**Kick-off memo: countertop sushi maki rolling machine**

Our catering-equipment dealers want a machine for sushi bars and supermarket counters whose staff cannot roll by hand fast enough. It takes in cooked rice, lays an even layer of it on nori and, once the cook has added the filling, closes the roll. Plan for 800 machines a year.

What the kitchens need:

- **Place:** a counter space no more than 400 mm wide, 650 mm deep without the cord, and 700 mm high. Two people must be able to lift the machine, so 50 kg at most.
- **Rice:** room for 6.6 kg of loosened rice. The layer must be adjustable at least from 6 to 11 mm.
- **Roll:** square in section, no side over 32 mm, made with standard nori 190 mm wide. Larger rolls, up to 0.32 kg, will follow, so the drives must be able to take them.
- **Pace:** no more than 10 s of machine time a roll, and about 300 rolls a day for five years.
- **Cleaning:** everything that touches rice goes to the sink each night, taken out by counter staff without tools. Crumbs and drips must not reach the drives or the electrics.
- **Safety:** a hand in the working opening, or a missing guard or lid, must stop every motor, even if the controller has failed.
- **Supply:** 120 V, 135 W, through an IEC 60320 C14 inlet; IP20.
- **Surroundings:** kitchens at 10 to 35 °C, with steam, salt, starch and rice vinegar.

We have our own machining, welding, sheet-metal and assembly shops and an electronics bench. Outside firms supply us with castings, forgings, mouldings, rubber, springs, extrusions, plating and printed parts.

Please come back with a layout, the force or torque on each axis, and an open list of what the design does not yet meet.

# The design

**What the rice asks for**

Loosened rice weighs about 0.65 kg/l, so 6.6 kg needs some 10 l. The hopper holds about 14 l to its rim and carries 65 N. Below it the rice has to be loosened again, squeezed to a layer, cut and laid on nori. I have no dependable figure for the torque that rice takes, so I state what each rice axis can give and leave the rest to a test.

Two stirrers turn in a rounded trough. A 2.5 N m gearmotor drives them through 18 and 60 teeth: 2.5 × 60/18 = 8.3 N m, or about 7 after losses, at 21 rpm. If one rod takes the 10 N m peak at its tip, 46 mm out, it sees 217 N and about 45 MPa at its root. Acetal yields at about 65 MPa, so it bears a rare stall, but the rods' sharp roots still need a radius.

For the layer I first consider two rollers. To draw in 36 mm of rice and deliver 9 mm, with a bite of 30° on each side, each needs a radius of 13.5/(1 − cos 30°) = 101 mm. The pair would fill 410 mm of the depth. Four 50 mm rollers do it in two stages: the upper gap is 36 mm and the lower one 9 mm, with moving surfaces most of the way. They are HDPE, 185 mm long and fluted.

The rear, feeding pair has a geared stepper that gives 2.8 N m, or 112 N at the surface. The front, forming pair has another, through a belt: 3 × 24/16 × 26/36 = 3.25 N m, or about 2.9 after losses. At the gearhead's 3 N m the belt pulls 3/0.0127 = 236 N, so it is a high-power grade for 300 N. The gearhead's bearing has to take at least that pull sideways, which its supplier must still confirm. At a standstill either stepper can give 0.59 × 14 × 1.35/2 = 5.6 N m, so its current must be cut there, or gearhead and belt strengthened.

**Changing the thickness without losing the mesh**

Slides on both sides would have to stay parallel amid starch. Instead, the front pair stands on two 4 mm swing arms that pivot on the axis of their driving gear, so the mesh stays as they move. Ten degrees of swing cover 5 to 13 mm.

One M8 screw rocks a cross shaft, which moves both arms through links. Its 110 N gives 110 × 40/38 × 134/46 = 340 N at the nip. Its lead angle is about 3°, so friction holds the setting. The motor's 3 mm bracket is weakest across the screw holes of its foot: 130 N × 62.5 mm over 55.5 mm³ is 146 MPa, where 304 yields at about 205.

**Laying the layer inside the footprint**

Moving the rice head over a fixed plate means moving hopper, rollers and motors. I move the nori instead. A tray that ran out at the front would add its 215 mm of travel to the depth and break the 650 mm limit. So it rests forward, under the open mouth, and runs back inside the machine.

A stepper drives racks under both tray sides. It gives 18 N at 110 mm/s; about 2 kg on plastic grooves needs some 5 N. The racks run out at both ends, so the tray pulls off by hand.

The cutter is an acetal blade with a 0.8 mm land, which parts rice but not skin. A crank of 9 mm throw works it through a spring that gives way at 35 N and reaches 64 N. The crank needs at most 64 N × 9 mm = 0.58 N m, and its motor gives 0.9.

**Closing a square roll**

A flexible mat makes a round roll and is hard to wash. Four hinged acetal slats make a square one. The bed is 27 mm wide and the front slat 28 mm. A link at each end folds the top slat over while the front slat rises, so two lifters are enough.

One crank of 31 mm throw raises both lifters by 62 mm on a common plate. I prefer it to a screw because it returns by itself and slows as the roll closes. Each lifter pushes through a spring, 60 N at first and 79 N after 20 mm. On the roll that is 60 × 24/(185 × (28²/2 + 26²)) = 7 kPa.

If something jams the slats early, both springs can be fully pressed at mid-stroke. That asks 158 N × 31 mm = 4.9 N m of a motor rated at 3.5 and limited to 5, so it may stall, and the controller then runs it back. The roll itself resists near the top, where the crank's lever is short. The same jam tilts each of the two ball guides with 2.4 N m one way and 1.5 N m the other; they bear about 7 in either.

**Frame and skin**

Two 3 mm walls of 304 stand 252 mm apart and carry the stirrers, the swing arms and the tray's rails. Deck, roof and bulkhead are bent to 251 mm, with a 0.5 mm shim at each wall screw, so bending errors do not set the bay's width. A cast frame would need tooling for large, flat pieces that laser and brake make directly.

Most shafts and pins are turned from 303. The blackened steel stirring gears sit outside the bay, behind shaft seals. Outer panels, hopper, lid and rice guides are moulded in ABS or PP, with walls of 2.5 to 3 mm and draft where they are deep, because most are curved or need ribs, bosses or snap tabs. Screw slots in and behind the panels allow for shrinkage.

**What goes to the sink**

Each forming roller and stirrer sits between a slotted joint on the left and a sprung cup on the right. Pushed right by 7.5 mm of the cup's 14.5, it lifts out. The feeding rollers and the blade come out as one unit, held by two hooks over its handle. The slats slide off five studs.

The deck keeps water from most of what lies below. The lifters rise through wipers, a tube takes crumbs to a drawer, and the deck steps up 10 mm before the mains inlet. The tray's pinions stand in windows of the deck, into which its water would run. A silicone rim, 1.5 mm high, goes round each window, and the water leaves by the crumb tube, whose mouth is level with the deck. Drips past the pinions can leave through slots in the service cover.

**Stopping for a hand**

Two relays in series feed the motors. Their coils get current only through the power key, the front cover's switch, the rear hatch's sensor, two guard beams and two lid sensors, all in series. The tray runs toward that hatch, so an inductive sensor in the deck looks up at its steel foot. It sits 0.3 mm deep and sees 3 mm. Near one end of the hatch it would let the other rise through the whole 36 mm of the opening; near the middle it allows 2.7 × 222/99 = 6 mm. The controller can drop the relays but cannot hold them in against that chain.

Motors, guides, belts, sensors, switches, the 24 V 150 W supply, bearings and seals are bought. Most leads leave the base through grommets, rise in the side cavities, partly on clips, and end in plugs that differ by kind of load.

Assembly runs upwards: base plate and walls, tray and wrapping drives, electrics, base panels, deck, roof, bulkhead, roller drives, other panels, then the washable parts. A cover underneath opens the way to the tray's belt, and the rear inlet panel to the board.

**Check against the memo**

- Size: met, 358 × 559 × 628 mm, over the inlet's screws.
- Mass: met, 43 kg.
- Rice: met for room, 14 l for 6.6 kg; whether the stirrers' 7 N m moves it is to be tested.
- Layer: the rollers' gap covers 5 to 13 mm; how far the rice springs back behind it is to be tested. The screw motor is specified with bearings for its peak thrust of 130 N.
- Roll: met, 27 × 28 mm.
- Nori width: met, with guides 190.8 mm apart. Its length is a weak spot: a sheet laid against the rear stops must be about 140 mm long to reach round. One stroke also leaves its free edge upright, so the cook turns the roll and presses again. Both stay open: whole sheets are about 210 mm long and halves 105, so the buyer must still say whether cutting to length and a second press will do; if not, stops and slats must change.
- Larger rolls: met for weight, since 0.32 kg is 3 N, little beside the springs' 120 N; whether they press such a roll firmly is to be tested. Their slats are still to be drawn.
- Pace: 1.8 s back, 1 s laying, 0.5 s cutting, 1 s forward and 2 s closing make 6.3 s, or 8.3 s with the second press, without starts and stops. To be tested, as is the five-year life.
- Cleaning: met for removal without tools. Keeping drips off the drives is missed at the tray's two pinions, which stand in open windows of the deck: the rims stop what runs on the deck, but not what falls from the tray's racks. Elsewhere the seals are to be tested with water. Before release, these windows must be sealed and drained below, so that no drip gets past the pinions into the tray's drive. Still to be worked out is a housing for each pinion that seals on the turning shaft, drains through the service cover and can be fitted round the pinned shaft; the model doesn't have it yet. The bulkhead's windows for the feeding pinion and the cutter's fork, and the walls' slots for the forming rollers' bearing housings, are open too and still need shields.
- Safety: missed at the slats. The chain works without the controller, but both beams pass behind or above a hand that lies on the slats, so there only the lifters' springs ease the pinch. An object that uses up their 20 mm of relief meets a stiff crank, and then only the current limit protects. Before release, a guard with a switch in the relays' chain must close off the slats and the mouth. Still to be worked out are how it opens for the filling some 300 times a day, how it clears the rising slats, and where the upper beam runs once it stands there. The model doesn't have this guard yet. The chain's sensors are single and ordinary, so stopping time and safety rating are to be tested; the rating that the hazard asks for must be worked out first, and sensors that fall short replaced.
- Supply: 120 V and the C14 inlet are met; 135 W is to be measured.
- IP20: to be tested; the ventilation slots are at most 5 mm wide.
- Surroundings: to be tested. The 303 pieces, the 430 hatch and the 420 rollers under the slats resist salt and vinegar less well than 304; I chose them for turning and because magnets must hold the hatch and the rollers. What rusts in the test must change to 316, or to ferritic 444 where a magnet holds it. A 25 W heater behind the rice guide is meant to stop rice sticking in a cold kitchen.
- 800 a year: not costed. The many moulds are the doubtful point; their cost a machine must be worked out before release.

design.py (build123d, millimetres) builds the pieces and their assembly, and ends with product, the parts list, where each made piece names the folder of its shop programs. Its other words: bodies: what moves as one, the first standing still; joins: how the copies of a body hold; joints: a tree, each at 0 in the pose drawn; stops: copies that meet at the end of a range; loops: pins that close a linkage; couples: gears, screws, belts and cables; followers: pushed along until they touch; springs: their two ends; cables: drawn only; order: each copy with the way it comes from, and how far; show: about six seconds of the product at work; carries: the load of its use; yearly: how many are made in a year; spec: the ratings, loads, sizes and flows of such a product; drives: what moves each axis; tools: tool points with their payload. Part 1 of 5:

FILE: design.py
"""X is width, Y runs from the front face to the back, Z is up from the table."""
import math
from contextlib import contextmanager
from functools import cache

from build123d import *


# ---------------------------------------------------------------- body
HALF, DEPTH, HEIGHT = 179, 555, 628
WALL = 3                      # of the mouldings
SEAM = 0.4                    # between two panels
CORNER_R, ROOT_R = WALL / 2, 1  # inside the mouldings, between two walls and at the root of a rib
SHUT_OFF = 3.5                # the lean of an edge along which a mould's halves shut on each other
SLOT_REACH = 0.8              # a panel's screw slots reach this far each way, for its shrinkage
FOOT_H, FOOT_X, FEET_Y = 24, 146, (68, 510)
BAY, PLATE = 126, 3           # half width of the food bay; frame plates
OUT = BAY + PLATE
FLOOR = FOOT_H + PLATE
DECK_Z, SHEET, THIN = 126, 2, 1.5
SHIM_T = 0.5                  # deck, roof and bulkhead are bent this much short of each wall; a shim at each screw sets the bay's width
FLANGE_X = BAY - SHIM_T
BASE_Z, CHEEK_Z, CHEEK_X = 115, 158, 137
NOSE_Y, NOSE_Z = 10, 124      # the front leans out by NOSE_Y up to NOSE_Z
BASE_HALF = 156               # base plate
PILLAR_Y, KNEE_Z, LEAN = 122, 177, 17.7
TOP_Z, SHOULDER_R = 531, 75
PILLAR_X, PANEL_X = 167, 174  # outer edge of a pillar, and of the left one along its control panel
BULGE_Z = (198, 215, 410, 427)
SWEEP = 70                    # the side panel curves in to the pillar over this length
REAR_Y, REAR_R = 505, 35
TOP_SEAM_Y, REAR_SEAM_Z, SEAM_W, SEAM_D = 290, 274, 1, 0.6  # seams across the pillars' tops and round the back, moulded as grooves
BAY_TOP, RELIEF_X = 478, 147  # above the bay walls the pillars lean away from the hopper
FLANGE_Z = 462                # lower edge of a fascia's flange along the top
GATE_FLAT = 8                 # height of the face at the flange's rear end in which a fascia is gated
GATE_Z, GATE_SKIN = 350, 1.2  # a side panel is gated in its rear edge, this far under its face
GATE_POCKET = (10, 1)         # length and depth of the room that the rear cover leaves for the gate's stub
BACK_Y = 546                  # rear flanges of the side plates
CONTROL_X = -152
POWER_Z, LCD_Z, DIAL_Z, KEY_Z, OVERLAY_Z = 451, 359, 304, 254, (217, 408)
START, SCOOP = (157, 31), ((-20, 113.5), (96, 121.5))
POD_X, POD_Z, POD_Y = (132, 163.5), (247, 272), 106
RIM_Z, RIM_HALF, RIM_Y, RIM_R, BOW_R = 616, 179, 125, 34, 700
RIM_BREAK, HOPPER_BLEND = 1, 20  # the groove between hopper and lid; the round where the hopper's wall turns in
COVER_HALF, COVER_LEAN, COVER_BOW, COVER_BLEND = 125, 16, 5, 3.5
CREASE, COVER_TOP = (156, 285), 481
COVER_PINS, COVER_DROP = [(217, 428), (166, 250)], 5
FASCIA_SCREWS = [(141, 186), (330, 470), (490, 470)]               # the middle one locates the fascia
SIDE_BOSSES = [(182, 167), (496, 209), (290, 425), (497, 415)]     # the lower rear one locates the side panel
BASE_BOSSES = [(72, 60), (300, 55), (505, 70)]                     # the middle one locates the base side
REAR_SCREWS = [(x, z) for x in (-139, 139) for z in (150, 440)]
DAM_Y, DAM_Z = 528, DECK_Z + 10                                    # the deck steps up before the mains parts
HATCH_HALF, HATCH_Z = 112, (DAM_Z - 0.4, 172)
LID_SENSOR, LID_SENSOR_CASE = (171, 340), (9, 22, 14)              # in each pillar's top, under the middle of the lid's side
LID_SENSOR_HOLES, LID_SENSOR_SINK = [(-7.5, -9.5), (7.5, -9.5)], 2.5
TUB_PINS, GUIDE_PIN = [(243, 456), (505, 456)], (342, 325)
WALL_PIN_L = 18


# ---------------------------------------------------------------- geometry helpers
def tan(angle):
    return math.tan(math.radians(angle))


def polar(centre, radius, angle):
    return centre[0] + radius * math.cos(math.radians(angle)), centre[1] + radius * math.sin(math.radians(angle))


def bearing_of(a, b):
    return math.degrees(math.atan2(b[1] - a[1], b[0] - a[0]))


def swung(point, centre, angle):
    return polar(centre, math.dist(point, centre), bearing_of(centre, point) + angle)


def meet(a, ra, b, rb, side=1):
    """The point ra from a and rb from b, left (1) or right (-1) of the line from a to b."""
    d = math.dist(a, b)
    return polar(a, ra, bearing_of(a, b) + side * math.degrees(math.acos((ra * ra + d * d - rb * rb) / (2 * ra * d))))


def contour(points):
    """A closed wire through corners (u, v) or (u, v, radius)."""
    spots, ends = [Vector(p[0], p[1]) for p in points], []
    for i, p in enumerate(points):
        at, r = spots[i], p[2] if len(p) > 2 else 0
        a, b = (spots[i - 1] - at).normalized(), (spots[(i + 1) % len(spots)] - at).normalized()
        if r:
            half = math.acos(max(-1, min(1, a.dot(b)))) / 2
            ends.append((at + a * (r / math.tan(half)), at + (a + b).normalized() * (r / math.sin(half) - r), at + b * (r / math.tan(half))))
        else:
            ends.append((at, None, at))
    edges = []
    for (start, middle, end), after in zip(ends, ends[1:] + ends[:1]):
        if middle is not None:
            edges.append(Edge.make_three_point_arc(start, middle, end))
        if (after[0] - end).length > 1e-6:
            edges.append(Edge.make_line(end, after[0]))
    return Wire(edges)


def square(u0, u1, v0, v1, r=0):
    return [(u0, v0, r), (u1, v0, r), (u1, v1, r), (u0, v1, r)]


def both_sides(points):
    """The corners of a right half, and their mirror image."""
    return [*points, *[(-p[0], *p[1:]) for p in reversed(points) if p[0]]]


def plane_of(axis, at):
    """Sketch planes: across x (y, z), across y (x, z), across z (x, y)."""
    return {"x": Plane.YZ.offset(at), "y": Plane.XZ.offset(-at), "z": Plane.XY.offset(at)}[axis]


WAY = {"x": Vector(1, 0, 0), "y": Vector(0, 1, 0), "z": Vector(0, 0, 1)}


def prism(axis, shape, start, end):
    """Corners or a face, extruded along an axis."""
    face = Face(contour(shape)) if isinstance(shape, list) else shape
    return Solid.extrude(plane_of(axis, start) * face, WAY[axis] * (end - start))


def tapered(axis, rows, ruled=True):
    """A loft along an axis through rows of (place, corners or wire)."""
    return Solid.make_loft([plane_of(axis, at) * (contour(s) if isinstance(s, list) else s) for at, s in rows], ruled)


def block(x0, x1, y0, y1, z0, z1):
    return Solid.make_box(abs(x1 - x0), abs(y1 - y0), abs(z1 - z0), Plane((min(x0, x1), min(y0, y1), min(z0, z1))))


def peg(at, way, d, length, d_end=None):
    base = Plane(origin=at, z_dir=way)
    return Solid.make_cone(d / 2, d_end / 2, length, base) if d_end else Solid.make_cylinder(d / 2, length, base)


def rods(axis, spots, d, start, end, d_end=None):
    """Cylinders or cones along an axis, one at each spot."""
    way = WAY[axis] * (1 if end > start else -1)
    return [peg(plane_of(axis, start).from_local_coords((u, v, 0)), way, d, abs(end - start), d_end) for u, v in spots]


def slot(a, b, width):
    turn, r = bearing_of(a, b), width / 2
    ring = [polar(a, r, turn + k) for k in (90, 180, 270)] + [polar(b, r, turn + k) for k in (270, 0, 90)]
    return Face(Wire([Edge.make_three_point_arc(*ring[:3]), Edge.make_line(ring[2], ring[3]), Edge.make_three_point_arc(*ring[3:]), Edge.make_line(ring[5], ring[0])]))


def lobes(circles):
    """The face inside a taut band round circles (u, v, radius), listed counter-clockwise."""
    touch = []
    for a, b in zip(circles, circles[1:] + circles[:1]):
        touch.append(bearing_of(a, b) - math.degrees(math.acos((a[2] - b[2]) / math.dist(a[:2], b[:2]))))
    edges = []
    for i, c in enumerate(circles):
        start, span, after = touch[i - 1], (touch[i] - touch[i - 1]) % 360, circles[(i + 1) % len(circles)]
        edges.append(Edge.make_three_point_arc(*(polar(c, c[2], start + span * k) for k in (0, 0.5, 1))))
        edges.append(Edge.make_line(polar(c, c[2], touch[i]), polar(after, after[2], touch[i])))
    return Face(Wire(edges))


def strip(points, t):
    """The section of a bent sheet: one face runs through points, the metal lies to its left. A corner's third number is its inside radius, which is t otherwise."""
    spots = [Vector(p[0], p[1]) for p in points]
    normals = [Vector(0, 0, 1).cross((b - a).normalized()) for a, b in zip(spots, spots[1:])]
    near, far = [points[0]], [tuple(spots[0] + normals[0] * t)[:2]]
    for point, at, a, b in zip(points[1:], spots[1:], normals, normals[1:]):
        left, r = a.cross(b).Z > 0, point[2] if len(point) > 2 else t
        near.append((at.X, at.Y, r + t if left else r))
        far.append((*tuple(at + (a + b) * (t / (1 + a.dot(b))))[:2], r if left else r + t))
    return [*near, points[-1], tuple(spots[-1] + normals[-1] * t)[:2], *far[::-1]]


def spun(profile):
    """Corners (radius, z), revolved about Z."""
    return Solid.revolve(Plane.XZ * Face(contour(profile)), 360, Axis.Z)


def cut(*tools):
    for tool in tools:
        add(tool, mode=Mode.SUBTRACT)


def keep(tool):
    add(tool, mode=Mode.INTERSECT)


def flipped(shape):
    return shape.mirror(Plane.YZ)


def pillar_y(z):
    return PILLAR_Y + max(z - KNEE_Z, 0) * tan(LEAN)


PILLAR_OUT = Vector(0, -math.cos(math.radians(LEAN)), math.sin(math.radians(LEAN)))
FASCIA_DRAFT = tan(0.6)
PANEL_OUT = (PILLAR_OUT + WAY["x"] * FASCIA_DRAFT).normalized()


def set_back(x):
    """How far the fascia's draft takes its face behind the pillar's line."""
    return (HALF - 3 - abs(x)) * FASCIA_DRAFT


def on_pillar(x, z, out=0):
    """A sketch plane on the sloping face of the left pillar: u to the right, v up the slope."""
    return Plane(origin=Vector(x, pillar_y(z), z) - PILLAR_OUT * set_back(x) + PANEL_OUT * out, x_dir=WAY["x"] - PILLAR_OUT * FASCIA_DRAFT, z_dir=PANEL_OUT)


def nose_y(z):
    return NOSE_Y * (NOSE_Z - z) / (NOSE_Z - FOOT_H)


# ---------------------------------------------------------------- mechanism sizes; places are (y, z)
MODULE, FACE, HUB, BACKLASH = 1.5, 9, 7, 0.15   # all gears and the racks
SPACER, ROLL_HALF, ROLLER_R = 4, 92.5, 25
UPPER_FLUTES, LOWER_FLUTES = (16, 16, 1.5), (32, 8, 0.6)  # count, diameter and depth of the rollers' round flutes
FORM_BELT, TRAY_BELT = (535, 24, 16), (225, 12, 12)  # length, teeth driven and driving
END_FLOAT = 0.5                                 # at each end of the cross shaft and the tray's shaft


def span(a, b):
    return MODULE * (a + b) / 2


def belt_centres(length, a, b):
    """The distance between two HTD 5M pulleys of a and b teeth on a belt of this pitch length."""
    straight, step = length - 2.5 * (a + b), 5 * (a - b) / math.pi
    return (straight + math.sqrt(straight ** 2 - 2 * step ** 2)) / 4


def level_with(centre, distance, height, side=1):
    return centre[0] + side * math.sqrt(distance ** 2 - (height - centre[1]) ** 2), height


# stirrers
FRONT_STIR, REAR_STIR, STIR_R = (350, 390), (442, 438), 46
STIR_SLOPE = bearing_of(FRONT_STIR, REAR_STIR)
STIR_IDLER = meet(FRONT_STIR, span(60, 36), REAR_STIR, span(60, 36), -1)
STIR_MOTOR = polar(STIR_IDLER, span(36, 18), STIR_SLOPE - 90)
TUB_Z = 460                                     # underside of the hopper base's flange

# rollers
ROOF_Z, BULKHEAD_Y, BULKHEAD_Z = 178, 345, 318
FEED_LOW, FEED_UP, SHEET_RANGE, SHEET_NOW, NIP = (288, 208), (315, 254), (5, 13), 9, 155
FEED_IDLER = meet(FEED_LOW, span(26, 18), FEED_UP, span(36, 18))
FEED_MOTOR = polar(FEED_UP, span(36, 36), 0)
FORM_LOW = polar(FEED_LOW, 2 * ROLLER_R + SHEET_NOW, NIP)
FORM_UP = polar(FORM_LOW, 52, 90)
FORM_IDLER = meet(FORM_LOW, span(26, 18), FORM_UP, span(36, 18), -1)
PIVOT = polar(FORM_LOW, span(26, 36), 255)
FORM_MOTOR = level_with(PIVOT, belt_centres(*FORM_BELT), 205)
ARM_X, ARM_T = OUT + 1, 4
ARM_OUT = ARM_X + ARM_T
ARM_TOP, KEEPER = (252, 322), (270, 270)
GAP_RANGE = [bearing_of(PIVOT, meet(PIVOT, span(26, 36), FEED_LOW, 2 * ROLLER_R + gap)) - bearing_of(PIVOT, FORM_LOW) for gap in SHEET_RANGE]
CROSS, GAP_CRANK, GAP_LEVER, GAP_X, GAP_MOTOR_Y, CRANK_T = (395, 282), 38, 40, 70, 450, 8
GAP_PIN, GAP_NUT = polar(CROSS, GAP_CRANK, 90), polar(CROSS, GAP_LEVER, 270)

# bearing cartridge and its shaft, along Z from the plate that carries it
FLANGE_D, BODY_D, BOLT_R = 42, 28, 17.5
GEAR_AT, HEAD_AT, SOCKET = 4.5, -26.5, 7
PIN_AT = GEAR_AT + HUB / 2
MOTOR_PIN, MOTOR_BOLTS = 11, [polar((0, 0), 17.5, 45 + 90 * k) for k in range(4)]
NEMA_BOLTS = [(u, v) for u in (-15.5, 15.5) for v in (-15.5, 15.5)]  # NEMA 17
PULLEY_W, PULLEY_BOLTS = 11, [polar((0, 0), 12.7, 120 * k) for k in range(3)]
PLUNGER_TRAVEL, JOURNAL = 14.5, 4

# cutter unit
UNIT_X, UNIT_GEAR_X = 101, 106.7
CUT_ARM_X = UNIT_X + SHEET + 0.5
HANDLE, TIES, ROD_D, HANDLE_END = (199, 203), [(328, 185.5), (336, 287)], 8, 6
LATCH, LATCH_OPEN, ARM_ANCHOR = (209, 187), 53, (290, 184)
LUG_Y = (219, 231)                              # lugs that drop into the roof's ledges
CUT_THROW, CUT_ROD, CUT_MOTOR, LIFTER_X, LIFTER_ROD_Y = 9, (330, 202), (390, 205), (4, 14), 360
CUT_SWING = math.degrees(math.asin((CUT_ROD[1] + 2 * CUT_THROW - FEED_IDLER[1]) / math.dist(CUT_ROD, FEED_IDLER))) - bearing_of(FEED_IDLER, CUT_ROD)
CHUTE = polar(FEED_LOW, ROLLER_R + 0.2, NIP)    # the sheet leaves the lower feeding roller here, and runs down the cutter base
BLADE_EDGE = swung(polar(polar(CHUTE, 34.5, NIP + 90), 0.1, NIP), FEED_IDLER, -CUT_SWING)
BLADE_SLOPE, BLADE_W, BLADE_T, BLADE_SCREWS = 155, 36, 3, [(x, 31) for x in (-75, -25, 25, 75)]
LIFTER_ROD_L, STAY_STUDS, EYE_H = 100, [(24, 262), (36, 262)], 6
# the lifter raises the fork through this spring, which limits the blade's force: 35 N at first, 64 N with the blade held wide open
RELIEF_SPRING, CRANK_SLOT_Z = dict(wire=1.3, outer=11, active_coils=20, free_length=76.5, fitted_length=54), CUT_MOTOR[1] - CUT_THROW
RELIEF_Z, RELIEF_ROOM = CRANK_SLOT_Z - 3, RELIEF_SPRING["outer"] / 2 + 0.3  # its lower seat, and its room on each side of the rod
BASE_SCREWS = [(255.5, 184.5), (265, 184)]

# tray
TRAY_Y, TRAY_X, TRAY_Z, TRAY_TRAVEL, PAN_T = (3, 300), (110, 121), (129, 156), 215, 1.5
PAN_Z = TRAY_Z[0] + PAN_T
RAIL_Z, RAIL_Y, RAIL_SCREWS_Y = (144, 152), (6, 530), (40, 190, 340, 500)
TRAY_MID, TRAY_STOP = sum(TRAY_Y) / 2, (TRAY_Y[1] + TRAY_TRAVEL + 4, 136)
PAN_SCREWS, TRAY_FLAG = [(TRAY_MID + d, 139) for d in (-121, -76, 76, 121)], (TRAY_MID, 138)  # the flag stands at its sensor when the tray is over the lifters
TRAY_SHAFT = (262, TRAY_Z[0] + MODULE - span(26, 0))
STEPPER_H, MOTOR_H = 64, 27                                        # axis heights of the motor brackets
TRAY_MOTOR, TRAY_MOTOR_X = level_with(TRAY_SHAFT, belt_centres(*TRAY_BELT), FLOOR + STEPPER_H), -70
PINION_X = BAY - 1 - SPACER - END_FLOAT - FACE - HUB

# wrapping unit
SLAT_Z, SLAT_T, SLAT_HALF, SLAT_GAP = 163, 3, 100, 0.2
SLAT_Y = (41, 67, 95, 122, 170)                 # front edge, three hinges, rear edge
WRAP_Y = (SLAT_Y[2] + SLAT_Y[3]) / 2
EAR_X, CHEEK_IN, CHEEK_OUT, LINK_X, RIB = 95.4, 100.3, 104.3, 104.5, 10
LINK_TIP = (SLAT_Y[1] - 5, SLAT_Z + 8)
LINK_END = (SLAT_Y[2] + SLAT_Y[1] - LINK_TIP[0], 2 * SLAT_Z + SLAT_Y[2] - SLAT_Y[1] - LINK_TIP[1])  # the tip when the roll is closed
LINK_ROOT = ((LINK_END[0] ** 2 - LINK_TIP[0] ** 2 + (LINK_END[1] - SLAT_Z) ** 2 - (LINK_TIP[1] - SLAT_Z) ** 2) / (2 * (LINK_END[0] - LINK_TIP[0])), SLAT_Z)
WRAP_THROW, PAD_Z, CAM_R = 31, DECK_Z + 1.5, 5
CAM = (SLAT_Y[2] - (PAD_Z + 2 * WRAP_THROW + CAM_R - SLAT_Z), 139)
FRONT_RIBS, REAR_RIB, CAM_Z = (72, 81, 90), 160, SLAT_Z - SLAT_T - RIB
CAM_SCREWS = [(x, y) for x in (-14, 14) for y in FRONT_RIBS[::2]]
RESTS = [(x, y) for x in (-49, 49) for y in (FRONT_RIBS[0], REAR_RIB)]
BED_RIBS, UNIT_HALF, UNIT_FLANGE, STUD_PLAY = (100, 117), 98, 9, 0.2
UNIT_BOSSES = [(x, y) for x in (-90, 90) for y in BED_RIBS]
KEYHOLES, DETENT = [(x, WRAP_Y + d) for d in (-35, 35) for x in (-82, 82)], (40, WRAP_Y)  # a stud at each corner holds the unit down, and a fifth takes its catch
UNIT_Z, NORI_Y, NORI_Z, COMB_X, COMB_SCREWS = 135, 175, 173, 108, [(157, 167), (169, 167)]
DRAWER_HALF, DRAWER_Y, DRAWER_Z = 26, (33, 190), 6

# wrapping drive: a crank on the gearmotor's shaft raises one lift plate, which carries both lifters on springs
CRANK_Z, LIFT_X, LIFT_FOOT, LIFT_REACH = 79, 17, 31, 71            # the lift plate's inner face and underside; its rods' distance from the middle
CRANK_X, SHOULDER_L = LIFT_X + 5.5, 6                              # the crank's inner face; the screw on which its roller turns
LIFTERS = {"front": (0, CAM[0]), "rear": (0, 2 * WRAP_Y - CAM[0])}
SLIDER_Z, SLIDER_H, SLIDER_TAP, SLIDER_HOLES = 44, 10, 3, [(u, v) for u in (-7.5, 7.5) for v in (-5, 5)]  # linear guide MGN9C
LIFT_RAIL_X, LIFT_RAIL_Z, LIFT_RAIL_L = LIFT_X + PLATE + SLIDER_H, SLIDER_Z + WRAP_THROW, 92  # each rail's seat, its middle and its length
LIFT_RAIL_HOLES, LIFT_RAIL_FLOOR = [20 * (k - 1.5) for k in range(4)], 3                      # rail MGN9: its holes from its middle, and the metal under each head
LIFT_ROD_D, ROD_FLAT, ROD_TAP, ROD_PILOT = 14, 5, 6, 6             # each rod carries a rail on a flat, this far from its axis
LIFT_RODS = [(LIFT_RAIL_X + ROD_FLAT, WRAP_Y + s * LIFT_REACH) for s in (-1, 1)]
LIFTER_D, STEM_D, LIFT_RELIEF, SPRING_SEAT, STEM_SCREW_Z = 20, 8, 20, PAD_Z - 9.5, PAD_Z - 6
LIFT_SPRING = dict(wire=1.5, outer=14, active_coils=28, free_length=148, fitted_length=SPRING_SEAT - LIFT_FOOT - PLATE)
GLAND_D, GLAND_GROOVE, WIPER = 32, (30.3, 1.6), (26, 4)            # groove for a ring DIN 471 32 x 1.5; rod wiper 20 x 26 x 4
WIPER_Z = PAD_Z - 1 - WIPER[1]
CRUMB_CHUTE, CHUTE_D, CHUTE_BORE, CHUTE_SPIGOT = (-9, WRAP_Y), 28, 25, 26.6  # the only way from the deck to the drawer

# screws, sensors and cable ways in the frame
FLANGE_SCREWS_Y, DECK_SCREWS, ROOF_SCREWS = (130, 290, 430), [(y, 136) for y in (70, 215, 360)], [(y, 190) for y in (312, 385, 520)]
SLOPE = Plane(origin=(0, BULKHEAD_Y, BULKHEAD_Z), x_dir=(1, 0, 0), z_dir=(0, *polar((0, 0), 1, STIR_SLOPE + 90)))
BULKHEAD_SCREWS = [(BULKHEAD_Y + 13, 211), (BULKHEAD_Y + 13, 299), polar(polar((BULKHEAD_Y, BULKHEAD_Z), 200, STIR_SLOPE), 13, STIR_SLOPE - 90)]
RICE_BEAM, GUARD_BEAM, COVER_SENSOR, CODE_SENSOR, GAP_SENSOR = (282, 303), (178, 182), (226, 385), (160, 168), polar(CROSS, 26, 72)
GROMMETS = [(400, 92), (455, 92), (505, 255)]
FRONT_SCREWS, NOSE_SCREW, REAR_FOOT_SCREWS = [(x, 26) for x in (-90, 90)], (0, 12), [(x, 538) for x in (-90, 90)]
CHANNEL_SCREWS, CHANNEL_FLANGE = [(x, y) for x in (-35, 35) for y in (76, 141)], (44, 173)
SERVICE, SERVICE_SCREWS = (-118, 118, 236, 306), [(x, y) for x in (-70, 70) for y in (230, 312)]
CLIP_X, CLIP_EYE = (160.5, 173.5), 6.4
CLIPS = {-1: [(315, 232, 115), (351, 150, 122), (280, 111, 169), (278, 365, 102), (238, 347, 127)], 1: [(330, 250, 123), (345, 200, 117), (280, 111, 171)]}  # (y, z, the cable's way)
SUPPLY, SUPPLY_Z, SUPPLY_SCREWS = (22, 119, 350, 509), FLOOR + 9, [(x, y) for x in (32, 109) for y in (365, 485)]
BOARD, BOARD_Z = (-118, 12, 368, 528), FLOOR + 9
BOARD_SCREWS = [(x, y) for x in (BOARD[0] + 5, BOARD[1] - 5) for y in (BOARD[2] + 5, BOARD[3] - 5)]
PLUG_Z = BOARD_Z + 10
PLUGS = {  # (x, y) of the main board's sockets
    **{name: (BOARD[0] + 6, y) for name, y in (("panel", 388), ("rice emitter", 402), ("guard emitter", 413.5), ("left lid", 424), ("stop", 433), ("forming", 450), ("feeding", 474), ("stirring", 494))},
    **{name: (BOARD[1] - 6, 384 + 11.5 * k) for k, name in enumerate(("start", "code", "tray home", "rice", "cutter home", "gap home", "guard", "low guard", "right lid", "cover"))},
    **{name: (x, BOARD[2] + 9) for name, x in (("wrapping", -96), ("tray", -36), ("wrapping home", -12))},
    **{name: (x, BOARD[3] - 7) for name, x in (("gap", -80), ("cutting", -56), ("heater", -34), ("hatch", -12))}, "supply": (BOARD[1] - 7, 502)}
EARTH, INLET, BREAKER = (95, 523), (75, 88), (20, 88)
HEATER_Z, HEATER_SCREWS = 300, [(-80, 300), (80, 300)]
HATCH_MAGNETS, MAGNET_SEAT = [(-60, 542), (60, 542)], 8.1
HATCH_SENSOR, HATCH_SENSOR_SINK = (-12, 542), 0.3  # under the hatch's foot, near its middle, so that neither end can rise far unseen
CLINCH = {3: 4.2, 4: 5.4}                       # holes of self-clinching nuts and standoffs


def stood(x, y, z, turn=0):
    return Pos(x, y, z) * Rot(0, 0, turn)


# brackets stand with their motor's face at the origin and its shaft along their +Y
FEED_BRACKET = stood(-UNIT_GEAR_X - HUB / 2 + MOTOR_PIN, FEED_MOTOR[0], ROOF_Z, 90)
CUT_BRACKET = stood(LIFTER_X[1] + 2 + CRANK_T / 2 + MOTOR_PIN, CUT_MOTOR[0], ROOF_Z, 90)
GAP_BRACKET = stood(GAP_X, GAP_MOTOR_Y, ROOF_Z, 180)
TRAY_BRACKET = stood(TRAY_MOTOR_X, TRAY_MOTOR[0], FLOOR, 90)
WRAP_BRACKET = stood(CRANK_X + CRANK_T / 2 + MOTOR_PIN, WRAP_Y, FLOOR, 90)
HOME_NOSE, WRAP_FLAG_Y, WRAP_HOME_H, CUT_HOME_H = 12.5, WRAP_Y + 96, 22, CUT_MOTOR[1] - CUT_THROW - ROOF_Z  # the sensors face the lift plate's flag and the end of the cutter's crank pin
CUT_HOME, WRAP_HOME = stood(LIFTER_X[0] - HOME_NOSE - 1, CUT_MOTOR[0], ROOF_Z, -90), stood(LIFT_X - HOME_NOSE - 1, WRAP_FLAG_Y, FLOOR, -90)
BRACKET_SCREWS, HOME_SCREWS = [(x, y) for x in (-12, 12) for y in (-28, -12)], [(-6, -13), (6, -13)]


def spots(place, local):
    return [tuple((place * Pos(*p)).position)[:2] for p in local]


def bolt_circle(centre):
    return [polar(centre, BOLT_R, 90 + 120 * k) for k in range(3)]


def about(centre, offsets):
    return [(centre[0] + u, centre[1] + v) for u, v in offsets]


def lengthwise(axis, places, width, reach, turn, start, end):
    """Slots that reach this far each way from their places."""
    return [prism(axis, slot(polar(p, reach, turn + 180), polar(p, reach, turn), width), start, end) for p in places]


def screw_ways(places, fixed, width, start, end):
    """Along X: a round hole for the fixed screw, and for the others slots that point at it."""
    return [way for p in places for way in (rods("x", [p], width, start, end) if p == fixed else lengthwise("x", [p], width, SLOT_REACH, bearing_of(p, fixed), start, end))]


def fore_and_aft(places):
    return [*places, *[(-x, 2 * WRAP_Y - y) for x, y in places]]


# ---------------------------------------------------------------- outer panels
def insert_bosses(spots):
    """Posts from a panel to the side plate, and their cored holes for M4 inserts."""
    holes = rods("x", spots, 5, OUT, OUT + 7) + rods("x", spots, 5, OUT + 7, HALF - 5, 4.2)
    return rods("x", spots, 9, OUT, HALF, 10), holes


@cache
def flank(w, left):
    """All that lies more than w inside the curved side of the machine."""
    def level(z, edge):
        y = pillar_y(z)
        radius = (SWEEP ** 2 + (HALF - edge) ** 2) / (2 * (HALF - edge))
        arc = [(HALF - radius + math.sqrt((radius - w) ** 2 - back ** 2), y + SWEEP - back) for back in (SWEEP + 6, SWEEP / 2, 0)]
        rest = [arc[2], (HALF - w, DEPTH + 60), (60, DEPTH + 60), (60, arc[0][1]), arc[0]]
        return z, Wire([Edge.make_three_point_arc(*arc), *(Edge.make_line(a, b) for a, b in zip(rest, rest[1:]))])
    bulge = [level(z, edge) for z, edge in zip(BULGE_Z, (PILLAR_X, PANEL_X, PANEL_X, PILLAR_X))] if left else []
    return tapered("z", [level(0, PILLAR_X), level(KNEE_Z, PILLAR_X), *bulge, level(TOP_Z + 120, PILLAR_X)])


def pillar_line(w, low, back):
    """Corners of the pillar's front and top, w inside it, from the back down to the height low."""
    shift = w / math.cos(math.radians(LEAN))
    return [(back, TOP_Z - w), (pillar_y(TOP_Z - w) + shift, TOP_Z - w, SHOULDER_R - w), (PILLAR_Y + w, KNEE_Z - w * tan(LEAN / 2), 20 - w), (PILLAR_Y + w, low)]


def seam_line(w):
    """Corners of the side panel's lower edge, w outside it."""
    return [(PILLAR_Y - w, CHEEK_Z), (PILLAR_Y + 13 - w, BASE_Z - w, 50 + w)]


def side_panel(left):
    posts, holes = insert_bosses(SIDE_BOSSES)
    with BuildPart() as panel:
        add(flank(0, left))
        cut(flank(WALL, left))
        add([post & flank(1, left) for post in posts])
        keep(prism("x", pillar_line(0, CHEEK_Z, REAR_Y - SEAM)[:-1] + seam_line(0) + [(REAR_Y - SEAM, BASE_Z)], OUT - 1, HALF + 1))
        cut(holes)
        if left:
            mirror(about=Plane.YZ, mode=Mode.REPLACE)
    return panel.part


@cache
def make_right_side_panel():
    return side_panel(False)


@cache
def make_left_side_panel():
    return side_panel(True)


def beyond_flange(w):
    """All that lies more than w outward of the fascia's flange, whose top leans away from the hopper."""
    lean = (RELIEF_X - OUT) / (TOP_Z - BAY_TOP)
    return prism("y", [(OUT + w, 0), (OUT + w, BAY_TOP - w / 6), (RELIEF_X + 9 * lean + w * 1.05, TOP_Z + 9), (HALF + 30, TOP_Z + 9), (HALF + 30, 0)], 100, DEPTH + 130)


@cache
def fascia_body(w):
    """The pillar's band and its flange on the side plate, w inside them; it widens outward by its draft."""
    low, back = CHEEK_Z - 10 - 5 * w, DEPTH + 5 * w
    band = tapered("x", [(x, pillar_line(w + set_back(x), low, back) + [(back, low)]) for x in (OUT - 1, HALF - 3 + w / 2)])
    return band & beyond_flange(w)


def fascia_room():
    """The inside of the fascia, rounded where band and flange meet."""
    room = fascia_body(WALL).solid()
    return room.fillet(CORNER_R, [edge for edge in room.edges() if edge.center().X < RELIEF_X + 2 * WALL and edge.center().Y < DEPTH and edge.center().Z > CHEEK_Z - 10
                                  and abs(edge.tangent_at(0.5).X) < 0.5 and (edge.length < 200 or abs(edge.center().Z - BAY_TOP) > WALL)])


LID_SENSOR_SCREWS, LID_SENSOR_X = about((LID_SENSOR[1], TOP_Z), LID_SENSOR_HOLES), LID_SENSOR[0] - LID_SENSOR_CASE[0] / 2


def lid_sensor_notch():
    """The sensor lies flush in the fascia's edge, and the side panel closes the notch."""
    y, half, x = LID_SENSOR[1], LID_SENSOR_CASE[1] / 2 + 0.2, LID_SENSOR_X - 0.2
    wide = half + (HALF + 30 - x) * tan(SHUT_OFF)
    return prism("z", [(x, y - half), (HALF + 30, y - wide), (HALF + 30, y + wide), (x, y + half)], TOP_Z - WALL - 1, HEIGHT)


def fascia(left):
    flange = 28
    window = [(PILLAR_Y + flange, 100), (PILLAR_Y + flange, KNEE_Z), (pillar_y(447) + flange, 447, 6), (258, 447, 4), (258, FLANGE_Z, 4), (DEPTH + 30, FLANGE_Z), (DEPTH + 30, 100)]
    with BuildPart() as band:
        add(fascia_body(0))
        cut(fascia_room(), prism("x", window, BAY, OUT + 5))
        keep(flank(WALL + 0.2, left))
        keep(block(BAY, HALF, 100, REAR_Y - SEAM, CHEEK_Z + SEAM, HEIGHT))
        cut(block(BAY, HALF, TOP_SEAM_Y, TOP_SEAM_Y + SEAM_W, TOP_Z - 2, HEIGHT).cut(fascia_body(SEAM_D)))
        cut(*[screw_ways(places, FASCIA_SCREWS[1], d, BAY, OUT + 5) for places, d in ((FASCIA_SCREWS, 3.4), (COVER_PINS + TUB_PINS[:1], 4.5))])
        add([boss & fascia_body(1) for boss in rods("x", LID_SENSOR_SCREWS, 6.2, LID_SENSOR_X, OUT + 10, 6.9)])
        cut(lid_sensor_notch(), rods("x", LID_SENSOR_SCREWS, 2.4, LID_SENSOR_X, RELIEF_X + 0.5, 2.05))
        if left:
            end = REAR_Y - SEAM  # its gate's face leans with the pillar, as the piece does in its mould
            cut(prism("x", [(end - GATE_FLAT * tan(LEAN), FLANGE_Z), (end, FLANGE_Z), (end, FLANGE_Z + GATE_FLAT)], BAY, OUT + 5))
            mirror(about=Plane.YZ, mode=Mode.REPLACE)
            cut(*control_holes())
        else:
            add(block(OUT + 1, POD_SCREW[0] + 6, POD_Y, POD_SEAT, POD_SCREW[1] - 5, POD_SCREW[1] + 5) & fascia_body(1))  # a flat seat for the pod's screw
            cut(rods("y", [POD_SCREW], 4.5, POD_Y, POD_SEAT), rods("y", [POD_LEAD], 4, POD_Y, POD_SEAT + 6))
    return band.part


def control_holes():
    return [*[peg(on_pillar(CONTROL_X, z, 3).origin, -PANEL_OUT, d, 8) for z, d in CONTROL_HOLES], *[peg(on_pillar(CONTROL_X, z, 0.3).origin, -PANEL_OUT, 7.32, 1.96, 3.4) for z in BOARD_POSTS_Z],
            Solid.extrude(on_pillar(CONTROL_X, LCD_Z, 3) * Face(contour(square(-16, 16, -13, 13, 2.5))), -PANEL_OUT * 8)]


POD_SCREW, POD_LEAD, POD_SEAT = (152.5, 260), (143.5, 260), pillar_y(260) + 5
BOARD_POSTS_Z = (283, 388)
CONTROL_HOLES = [(POWER_Z, 16.2), (DIAL_Z, 9), (KEY_Z, 6)] + [(z, 3.4) for z in BOARD_POSTS_Z]


@cache
def make_right_fascia():
    return fascia(False)


@cache
def make_left_fascia():
    return fascia(True)


@cache
def base_body(w):
    """One side of the base, w inside its skin; the scoop at the front corner is part of the skin."""
    def plan(z, half, tuck=0):
        y = max(nose_y(z), 0) + w + tuck
        return z, [(BAY - 6 - w, y - 0.5), (half - w - tuck, y + 4, 30 - w - tuck), (half - w - tuck, DEPTH - w - tuck - 0.6, REAR_R - w - tuck), (BAY - 6 - w, DEPTH - w - tuck)]

    def side(d):
        return [(-0.5 + w + d - 1.5, CHEEK_Z - w - d, 12 - w), (-2 + w + d, FOOT_H + w + d), (DEPTH + 9, FOOT_H + w + d), (DEPTH + 9, CHEEK_Z - w - d)]

    def scoop(d):
        (y0, z0), (y1, z1) = SCOOP
        return [(y0 + d, z0 - d), (y1 + d, z1 - d, 30 + d), (y1 + 16 + d, CHEEK_Z + 12), (y0 + d, CHEEK_Z + 12)]
    rows = [plan(z, half) for z, half in BASE_ROWS]
    body = tapered("z", [plan(FOOT_H - 1, BASE_ROWS[0][1], 3), rows[0]]).fuse(tapered("z", rows, ruled=False))
    body &= tapered("x", [(BAY - 10, side(-0.1)), (HALF + 6, side(0.6))])
    hollow = tapered("x", [(x, scoop(w + (x - CHEEK_X - COVE) * tan(1))) for x in (CHEEK_X - w, HALF + 6)])
    hollow = hollow.fillet(COVE + w, [edge for edge in hollow.edges().group_by(Axis.X)[0] if edge.center().Y > 0 and edge.center().Z < CHEEK_Z])
    rest = body.cut(hollow)
    rim = [edge for edge in rest.edges() if all(skin.shell().distance_to(edge @ 0.5) < 0.01 for skin in (body, hollow))]
    sole = [edge for edge in rest.edges() if edge.bounding_box().max.Z < FOOT_H + w + 1 and edge.center().X > BAY - 3]
    return rest.fillet(CORNER_R, rim + sole) if w == WALL else rest if w else rest.fillet(SCOOP_BLEND, rim)


COVE, SCOOP_BLEND = 6, 3
BASE_ROWS = [(FOOT_H + 7, 177), (52, 177.5), (73, 178), (94, 178.6), (BASE_Z, 178.5), (136, 173.6), (CHEEK_Z + 2, PILLAR_X - 1)]  # z, half width
SCOOP_UP = Vector(tan(1), -tan(bearing_of(*SCOOP)), 1).normalized()
START_PLANE = Plane(origin=(*START, SCOOP[0][1] + (START[1] - SCOOP[0][0]) * tan(bearing_of(*SCOOP)) - (START[0] - CHEEK_X - COVE) * tan(1)), z_dir=SCOOP_UP)
BEHIND_FRONT = [(nose_y(0) + 3.6, 0), (3.6, NOSE_Z), (3.6, CHEEK_Z + 30), (DEPTH + 30, CHEEK_Z + 30), (DEPTH + 30, 0)]  # the side plate stands here
START_HOLE = 22.6


def base_side(left):
    posts, holes = insert_bosses(BASE_BOSSES)
    above = seam_line(SEAM) + [(DEPTH + 9, BASE_Z - SEAM), (DEPTH + 9, CHEEK_Z + 9), (PILLAR_Y - SEAM, CHEEK_Z + 9)]
    with BuildPart() as shell:
        add(base_body(0))
        cut(base_body(WALL))
        add([post & base_body(1) for post in posts])
        cut(holes, prism("x", above, OUT - 20, HALF + 1), block(0, BAY, -9, DEPTH + 9, 0, CHEEK_Z + 9), prism("x", BEHIND_FRONT, BAY - 1, OUT))
        cut(base_plate_room(FOOT_H - 1))
        if left:
            mirror(about=Plane.YZ, mode=Mode.REPLACE)
        else:
            cut(rods("z", [START], START_HOLE, START_PLANE.origin.Z - 6, START_PLANE.origin.Z + 2))
    return shell.part


def base_plan(play):
    return square(-BASE_HALF - play, BASE_HALF + play, NOSE_Y + 8 - play, BACK_Y + 1 + play, 14 + play)


def base_plate_room(low):
    """The notch in a base side's sole; its ends open toward the middle."""
    _, (x, front, r), (_, back, _), _ = base_plan(SEAM)
    flare = (x - BAY + 6) * tan(SHUT_OFF)
    return prism("z", [(BAY - 6, front - flare), (x, front, r), (x, back, r), (BAY - 6, back + flare)], low, FLOOR + 0.5)


@cache
def make_right_base_side():
    return base_side(False)


@cache
def make_left_base_side():
    return base_side(True)


@cache
def rear_body(w):
    plan = both_sides([(HALF - w + 0.1, REAR_Y - 9 - w), (HALF - w - 0.5, DEPTH - w, REAR_R - w)])
    return prism("z", plan, BASE_Z - 9 - w, TOP_Z + 1) & prism("x", [(REAR_Y - 20, 90), (DEPTH + 1, 90), (DEPTH + 1, TOP_Z - w - 0.6), (REAR_Y - 20, TOP_Z - w + 0.2)], -HALF - 1, HALF + 1)


HOPPER_ROOM = both_sides([(RELIEF_X + 1, REAR_Y - 9), (RELIEF_X, 535, 28)])


@cache
def make_rear_cover():
    with BuildPart() as cover:
        add(rear_body(0))
        room = rear_body(WALL).solid()
        cut(room.fillet(CORNER_R, [edge for edge in room.edges() if edge.center().Z > TOP_Z - 2 * WALL and edge.center().Y > REAR_Y - 9]))
        add(rods("y", REAR_SCREWS, 8, BACK_Y, DEPTH - 1, 8.3))
        keep(block(-HALF - 1, HALF + 1, REAR_Y, DEPTH + 1, BASE_Z, HEIGHT))
        cut(prism("z", HOPPER_ROOM, TOP_Z - 9, TOP_Z + 1), block(-HALF - 1, HALF + 1, DEPTH - REAR_R, DEPTH + 1, REAR_SEAM_Z, REAR_SEAM_Z + SEAM_W).cut(rear_body(SEAM_D)))
        cut(rods("y", REAR_SCREWS, 3.4, BACK_Y, DEPTH, 3.6), prism("y", square(-HATCH_HALF, HATCH_HALF, *HATCH_Z, 1), DEPTH - 5, DEPTH + 1))
        cut([prism("y", slot((x - 25, z), (x + 25, z), 4), DEPTH - 5, DEPTH + 1) for x in (-70, 0, 70) for z in range(300, 390, 12)])  # vents
        length, depth = GATE_POCKET
        cut(block(GATE_SKIN - HALF, HALF - GATE_SKIN, REAR_Y - 1, REAR_Y + depth, GATE_Z - length / 2, GATE_Z + length / 2))
    return cover.part


COVER_OUT = Vector(0, -math.cos(math.radians(COVER_LEAN)), math.sin(math.radians(COVER_LEAN)))
COVER_PLANE = Plane(origin=(0, *CREASE), x_dir=(1, 0, 0), z_dir=COVER_OUT)


@cache
def cover_body(w):
    y, z = CREASE

    def side(bow):
        front = y - bow + w
        return [(300 + w, COVER_TOP - w), (front + (COVER_TOP - w - z) * tan(COVER_LEAN), COVER_TOP - w, 10 - w), (front, z, 12 - w), (front, 227 + w * 0.6, 36 - w), (front + 70, 200 + w * 1.1), (300 + w, 200 + w * 1.1)]
    bowed = tapered("x", [(x, side(bow)) for x, bow in ((-COVER_HALF - 2, 0), (0, COVER_BOW), (COVER_HALF + 2, 0))], ruled=False)
    draft = both_sides([(COVER_HALF - w + 1.2, -160), (COVER_HALF - w - 0.7, 30)])
    body = (bowed & Solid.extrude(COVER_PLANE * (Plane.XZ.offset(150) * Face(contour(draft))), COVER_PLANE.y_dir * 400)).solid()
    blend = {0: COVER_BLEND, WALL: CORNER_R}.get(w)
    return body.fillet(blend, [edge for edge in body.edges() if abs(edge.center().X) > COVER_HALF - 5 and edge.center().Y < 290]) if blend else body


COVER_EDGE = [(100, 500), (219, 500), (219, 474), (235, 464), (235, 378), (200, 312), (181, 235), (181, 190), (100, 190)]


def cover_hooks(s, end=COVER_HALF + 2):
    """One side's ways for the wall pins: a flared entry, then a pocket into which the cover drops; on the right also the seat of its magnet."""
    seats, entries = ([polar(pin, drop, 270 - COVER_LEAN) for pin in COVER_PINS] for drop in (0.2, COVER_DROP))
    ways = [slot(seat, entry, 8.4) for seat, entry in zip(seats, entries)] + [lobes([(*entry, 4.2), (*polar(entry, 32, -COVER_LEAN - 7), 8)]) for entry in entries]
    return [prism("x", way, s * (COVER_HALF - 6), s * end) for way in ways] + rods("x", [COVER_SENSOR] * (s > 0), PAD_MAGNET_SEAT, COVER_HALF - 6, end)


@cache
def make_front_cover():
    with BuildPart() as cover:
        add(cover_body(0))
        cut(cover_body(WALL))
        keep(prism("x", COVER_EDGE, -BAY - 1, BAY + 1))
        cut(*cover_hooks(1), *cover_hooks(-1))
    return cover.part


def bowed(half, front, rear, r):
    """The plan of hopper and lid: round corners, and a front that bows out."""
    centre = (0, front + BOW_R)
    turn = math.degrees(math.asin((half - r) / (BOW_R - r)))
    corner, back = polar(centre, BOW_R - r, turn - 90), (half - r, rear - r)
    right = [[polar(corner, r, a) for a in (turn - 90, turn / 2 - 45, 0)], [polar(back, r, a) for a in (0, 45, 90)]]
    arcs = right + [[(-x, y) for x, y in arc[::-1]] for arc in right[::-1]]
    edges = [Edge.make_three_point_arc(arcs[3][2], (0, front), arcs[0][0])]
    for arc, after in zip(arcs, arcs[1:] + [None]):
        edges += [Edge.make_three_point_arc(*arc)] + ([Edge.make_line(arc[2], after[0])] if after else [])
    return Wire(edges)


SEAT_Z = 467  # the hopper stands on the stirring stopper
# z, half width, front, rear, corner radius; then how far the inside lies in and up, in walls
HOPPER_NECK = [(SEAT_Z - 9, 87.7, 281.3, 488.7, 14, 1, -0.5), (SEAT_Z, 88, 281, 489, 14, 1, 1), (SEAT_Z, 101, 268, 502, 20, 0.4, 1), (490, 126, 213, 527, 27, 0.85, 0.7)]
HOPPER_FLARE = [(584, 162, 163, 538, 27, 0.95, 0.4), (592, 165.5, 158, 540.5, 28, 0.9, 0.5), (598, 169.5, 150, 545, 30, 0.65, 0.8), (601, 173, 141, 549, 31, 0.3, 0.95), (602, RIM_HALF - 0.5, RIM_Y + 0.5, DEPTH - 0.5, RIM_R, 1, 1)]


def beam_ways(*rows):
    """A chimney through each side of the rim, up which a sensor measures its distance to the lid; rows of (z, growth)."""
    x, y = LID_SENSOR
    return [tapered("z", [(z, square(s * x - 4.6 - g, s * x + 4.6 + g, y - 7 - g, y + 7 + g, 2 + g)) for z, g in rows]) for s in (1, -1)]


@cache
def hopper_body(w):
    def rows(table):
        return [(z + up * w, bowed(half - inward * w, front + inward * w, rear - inward * w, r - inward * w)) for z, half, front, rear, r, inward, up in table]
    rim = [(RIM_Z - down, RIM_HALF - i, RIM_Y + i, DEPTH - i, RIM_R - i, 1 - i / WALL, 1) for down, i in ((RIM_BREAK, 0), (0, RIM_BREAK))]
    flare = [*HOPPER_FLARE[:-1], (601.8, RIM_HALF - 4, RIM_Y + 10, DEPTH - 4, RIM_R - 2, 0.2, 1)]
    bowl = tapered("z", rows(HOPPER_NECK[2:] + flare[:1]))
    bowl = bowl.fillet(HOPPER_BLEND - w, [edge for edge in bowl.edges() if abs(edge.center().Z - HOPPER_NECK[-1][0]) < WALL])
    body = tapered("z", rows(HOPPER_NECK[:2])).fuse(bowl, tapered("z", rows(flare), ruled=False), tapered("z", rows([flare[-1], HOPPER_FLARE[-1], *rim])))
    grip = [(z, both_sides([(56 + w + d, RIM_Y - 9), (48 + w * 0.6 + d, RIM_Y + 9 + w + d, 6 + w)])) for z, d in ((596, 0.5), (RIM_Z + 5, 0))]
    return body.cut(tapered("z", grip), *beam_ways((580, w + 0.6), (RIM_Z + 5, w)))


@cache
def make_hopper():
    with BuildPart() as hopper:
        add(hopper_body(0))
        cut(hopper_body(WALL))
    return hopper.part


LID_WALL, LID_PIPS = 2.5, [(-81, 495), (81, 495)]


def lid_ring(z, inset):
    return z, bowed(RIM_HALF - inset, RIM_Y + inset, DEPTH - inset, RIM_R - inset)


def lid_recess(w):
    return tapered("z", [lid_ring(HEIGHT - 7 - w, 23 - w * 0.5), lid_ring(HEIGHT + 1, 16 - w * 1.4)])


@cache
def lid_body(w):
    return tapered("z", [lid_ring(RIM_Z - 2 * w, w + RIM_BREAK), lid_ring(RIM_Z + RIM_BREAK - w, w), lid_ring(HEIGHT - 2 - w * 0.6, w + 0.4), lid_ring(HEIGHT - w, w * 1.4 + 2.2)]).cut(lid_recess(w))


@cache
def make_lid():
    inset = WALL + 0.6
    with BuildPart() as lid:
        add(lid_body(0))
        cut(lid_body(LID_WALL))
        rib = [tapered("z", [(z, bowed(RIM_HALF - i, RIM_Y + 10 + i, DEPTH - i, RIM_R - i)) for z, i in rows]).cut(*beam_ways(*rows))
               for rows in (((RIM_Z - 4, inset + 0.3), (HEIGHT - 1.5, inset)), ((RIM_Z - 5, inset + 1.5), (HEIGHT, inset + 1.8)))]
        add(rib[0].cut(rib[1], lid_recess(1)))  # lip inside the hopper's rim, which locates the lid and keeps the steam from the chimneys
        add(rods("z", LID_PIPS, 15, HEIGHT - 8, HEIGHT - 5.5, 14))
    return lid.part

@cache
def pod_body(w):
    (x0, x1), (z0, z1) = POD_X, POD_Z
    return tapered("y", [(POD_Y + w, square(x0 + 8 + w, x1 - 1 - w, z0 + 0.6 + w, z1 - 0.6 - w, 3.5 - w)), (POD_Y + 12, square(x0 + 0.5 + w, x1 - 0.6 - w, z0 + 0.4 + w, z1 - 0.4 - w, 3.5 - w)),
                         (POD_Y + 52 + w, square(x0 + w, x1 - w, z0 + w, z1 - w, 3.5 - w))])


POD_EYE, POD_INSERT = (126, 260), pillar_y(POD_SCREW[1] - 2.5)


@cache
def make_sensor_pod():
    with BuildPart() as pod:
        add(pod_body(0))
        cut(pod_body(2.5))
        add(rods("y", [POD_SCREW], 9.8, POD_Y + 1, POD_SEAT, 8.8))
        cut(rods("y", [POD_SCREW], 5.2, POD_SEAT, POD_INSERT, 5), rods("y", [POD_SCREW], 5, POD_INSERT, POD_Y + 2.5, 4.25), fascia_body(0), lengthwise("x", [POD_EYE], 9, 3, 0, POD_X[0] - 1, POD_X[0] + 4))
    return pod.part


# ---------------------------------------------------------------- frame, in stainless sheet; holes at a screw's full size are tapped
@cache
def make_base_plate():
    through = (FOOT_H, FLOOR)
    with BuildPart() as plate:
        add(prism("z", base_plan(0), *through))
        cut(rods("z", [(s * FOOT_X, y) for s in (1, -1) for y in FEET_Y], 6.6, *through), rods("z", [(s * FOOT_X, y) for s in (1, -1) for y in FLANGE_SCREWS_Y], 5.5, *through))
        cut(rods("z", FRONT_SCREWS + REAR_FOOT_SCREWS + CHANNEL_SCREWS + SERVICE_SCREWS, 3, *through), rods("z", LIFT_RODS, ROD_PILOT, *through))
        cut(lengthwise("z", spots(TRAY_BRACKET, BRACKET_SCREWS), 3.4, 2, 90, *through))  # to tension the belt
        cut(rods("z", SUPPLY_SCREWS + BOARD_SCREWS + spots(WRAP_BRACKET, BRACKET_SCREWS) + spots(WRAP_HOME, HOME_SCREWS), 3.4, *through), rods("z", [EARTH], 4.5, *through))
        cut(prism("z", square(*SERVICE, 8), *through))  # a hand's way to the tray's belt and pinions
        cut(rods("z", [CRUMB_CHUTE], CHUTE_SPIGOT + 0.2, *through))
        cut(lengthwise("z", [(x, 430) for x in range(34, 110, 14)], 5, 35, 90, *through))  # air for the supply
    return plate.part


@cache
def make_service_cover():
    x0, x1, y0, y1 = SERVICE
    with BuildPart() as cover:
        add(prism("z", square(x0 - 4, x1 + 4, y0 - 11, y1 + 11, 8), FOOT_H - THIN, FOOT_H))
        cut(rods("z", SERVICE_SCREWS, 3.4, FOOT_H - THIN, FOOT_H))
        cut(lengthwise("z", [(s * x, TRAY_SHAFT[0]) for s in (1, -1) for x in (103, 112)], 4, 18, 90, FOOT_H - THIN, FOOT_H))  # what drips past the pinions leaves here
    return cover.part


def side_plate(left):
    through, inset = (BAY - 1, OUT + 1), 1
    outline = [(nose_y(FLOOR + 6) + 4, FLOOR + 2 * PLATE), (BACK_Y - 2 * PLATE, FLOOR + 2 * PLATE), (BACK_Y - 2 * PLATE, BAY_TOP, 4), (pillar_y(BAY_TOP) + inset, BAY_TOP, 6),
               (PILLAR_Y + inset, KNEE_Z, 20), (PILLAR_Y + inset, CHEEK_Z, 2), (4, CHEEK_Z, 8), (4, NOSE_Z)]
    with BuildPart() as plate:
        add(prism("x", outline, BAY, OUT))
        add(prism("y", strip([(BAY, FLOOR + 12), (BAY, FLOOR), (BASE_HALF - 1, FLOOR)], PLATE), 34, BACK_Y - 14))
        add(prism("z", strip([(BAY + 22, BACK_Y), (BAY, BACK_Y), (BAY, BACK_Y - 12)], PLATE), 132, 458))
        cut(rods("z", [(FOOT_X, y) for y in FEET_Y], 6.6, FLOOR, FLOOR + PLATE), rods("z", [(FOOT_X, y) for y in FLANGE_SCREWS_Y], 5.5, FLOOR, FLOOR + PLATE))
        cut(rods("y", [s for s in REAR_SCREWS if s[0] > 0], 3, BACK_Y - PLATE, BACK_Y))
        cut(rods("x", [PIVOT], 5.2, *through), rods("x", [KEEPER], 8.96, BAY, BAY + 2.23, 4.5), rods("x", [clip[:2] for clip in CLIPS[-1 if left else 1]], 3, *through))
        cut(rods("x", FASCIA_SCREWS + DECK_SCREWS + [(y, sum(RAIL_Z) / 2) for y in RAIL_SCREWS_Y] + bolt_circle(FRONT_STIR) + bolt_circle(REAR_STIR), 3, *through))
        cut(screw_ways(BASE_BOSSES, BASE_BOSSES[1], 4.5, *through), screw_ways(SIDE_BOSSES, SIDE_BOSSES[1], 4.5, *through))
        cut(rods("x", ROOF_SCREWS + BULKHEAD_SCREWS + COVER_PINS + TUB_PINS + [GUIDE_PIN, KEEPER, TRAY_STOP], 4.5, *through))
        cut(rods("x", [FRONT_STIR, REAR_STIR], BODY_D + 0.3, *through), rods("x", [CROSS, TRAY_SHAFT], 14, *through), rods("x", GROMMETS, 22, *through))
        cut(rods("x", [RICE_BEAM, GUARD_BEAM], 8, *through), rods("x", [LATCH], 4, *through))
        cut([prism("x", slot(*(swung(roller, PIVOT, a) for a in GAP_RANGE), BODY_D + 2), *through) for roller in (FORM_LOW, FORM_UP)])
        if left:
            cut(rods("x", [STIR_MOTOR], 25.3, *through), rods("x", about(STIR_MOTOR, MOTOR_BOLTS), 4.5, *through), rods("x", [STIR_IDLER], 5.2, *through))
            cut(lengthwise("x", [FORM_MOTOR], 22, 1.5, 0, *through), lengthwise("x", about(FORM_MOTOR, MOTOR_BOLTS), 4.5, 1.5, 0, *through))
            mirror(about=Plane.YZ, mode=Mode.REPLACE)
        else:
            cut(rods("x", [COVER_SENSOR, CODE_SENSOR, TRAY_FLAG, GAP_SENSOR], 8, *through))
    return plate.part


@cache
def make_right_side_plate():
    return side_plate(False)


@cache
def make_left_side_plate():
    return side_plate(True)


def trough(half, bottom, top, t):
    return strip([(-half, top), (-half, bottom), (half, bottom), (half, top)], t)


DECK_TOP, DECK_Y, PINION_WAY = DECK_Z + 16, (4, DAM_Y - 4), 18
DECK_END = DECK_Y[1]


@cache
def make_deck():
    through, half = (DECK_Z - SHEET, DECK_Z), FLANGE_X - 2 * SHEET
    with BuildPart() as deck:
        add(prism("y", trough(FLANGE_X, DECK_Z - SHEET, DECK_TOP, SHEET), *DECK_Y))
        add(prism("x", strip([(DECK_END - 9, DECK_Z - SHEET), (DAM_Y + SHEET, DECK_Z - SHEET), (DAM_Y + SHEET, DAM_Z - SHEET), (DEPTH - 4, DAM_Z - SHEET)], SHEET), -half, half))
        cut([prism("z", square(*sorted((s * (PINION_X + HUB - 1.5), s * (BAY + 9))), TRAY_SHAFT[0] - PINION_WAY, TRAY_SHAFT[0] + PINION_WAY, 2), DECK_Z - 9, DECK_Z + 20) for s in (1, -1)])
        cut(rods("z", LIFTERS.values(), GLAND_D + 0.2, *through), rods("z", [CRUMB_CHUTE], CHUTE_D + 0.4, *through))
        cut(rods("z", [NOSE_SCREW], 3.4, *through), rods("z", LIFT_RODS, 4.5, *through), rods("z", HATCH_MAGNETS, MAGNET_SEAT, DAM_Z - SHEET, DAM_Z), rods("z", [HATCH_SENSOR], 8, DAM_Z - SHEET, DAM_Z), rods("x", DECK_SCREWS, 3.4, -BAY, BAY), rods("x", [TRAY_STOP], 4.5, -BAY, BAY))
        cut(prism("x", square(TRAY_FLAG[0] - 7, TRAY_FLAG[0] + 7, TRAY_FLAG[1] - 4.5, DECK_Z + 20, 2), FLANGE_X - SHEET, BAY))
    return deck.part


def bead_on_flange(s, start, end):
    return prism("y", [(s * (FLANGE_X - SHEET), DECK_TOP), (s * BAY, DECK_TOP), (s * BAY, DECK_TOP + 1.8)], start, end)


FRONT_BEAD = (DECK_Y[0], TRAY_SHAFT[0] - PINION_WAY)


@cache
def make_front_deck_seal():
    """A bead of silicone along the deck's flange over the wrapping drive."""
    with BuildPart() as bead:
        add(bead_on_flange(1, *FRONT_BEAD))
    return bead.part


@cache
def make_window_rim():
    """A rim of silicone on the deck, round the window of a pinion; it stays clear of the tray."""
    deck, x, y, half = make_deck(), PINION_X + HUB - 2, TRAY_SHAFT[0], PINION_WAY + 0.5
    with BuildPart() as rim:
        add(block(x - 3, FLANGE_X - SHEET + 0.5, y - half - 3, y + half + 3, DECK_Z, DECK_Z + 1.5))
        cut(block(x, BAY, y - half, y + half, DECK_Z - 1, DECK_Z + 9), deck)
    return rim.part


@cache
def make_deck_seal(s):
    """A bead of silicone along the deck's flange over the electrics, and round the end of its step."""
    with BuildPart() as bead:
        add(bead_on_flange(s, TRAY_SHAFT[0] + PINION_WAY, DECK_END + 1))
        corner = [(DECK_END, DECK_Z - SHEET), (DAM_Y + SHEET, DECK_Z - SHEET), (DAM_Y + SHEET, DAM_Z - SHEET), (DEPTH - 4, DAM_Z - SHEET), (DEPTH - 4, DAM_Z), (DAM_Y, DAM_Z), (DECK_END + 1, DECK_TOP + 1.8), (DECK_END, DECK_TOP + 1.8)]
        add(prism("x", corner, s * (FLANGE_X - 2 * SHEET), s * BAY))
    return bead.part


ROOF_TOP, LIP_HALF = ROOF_Z + 20, UNIT_X - 5.2
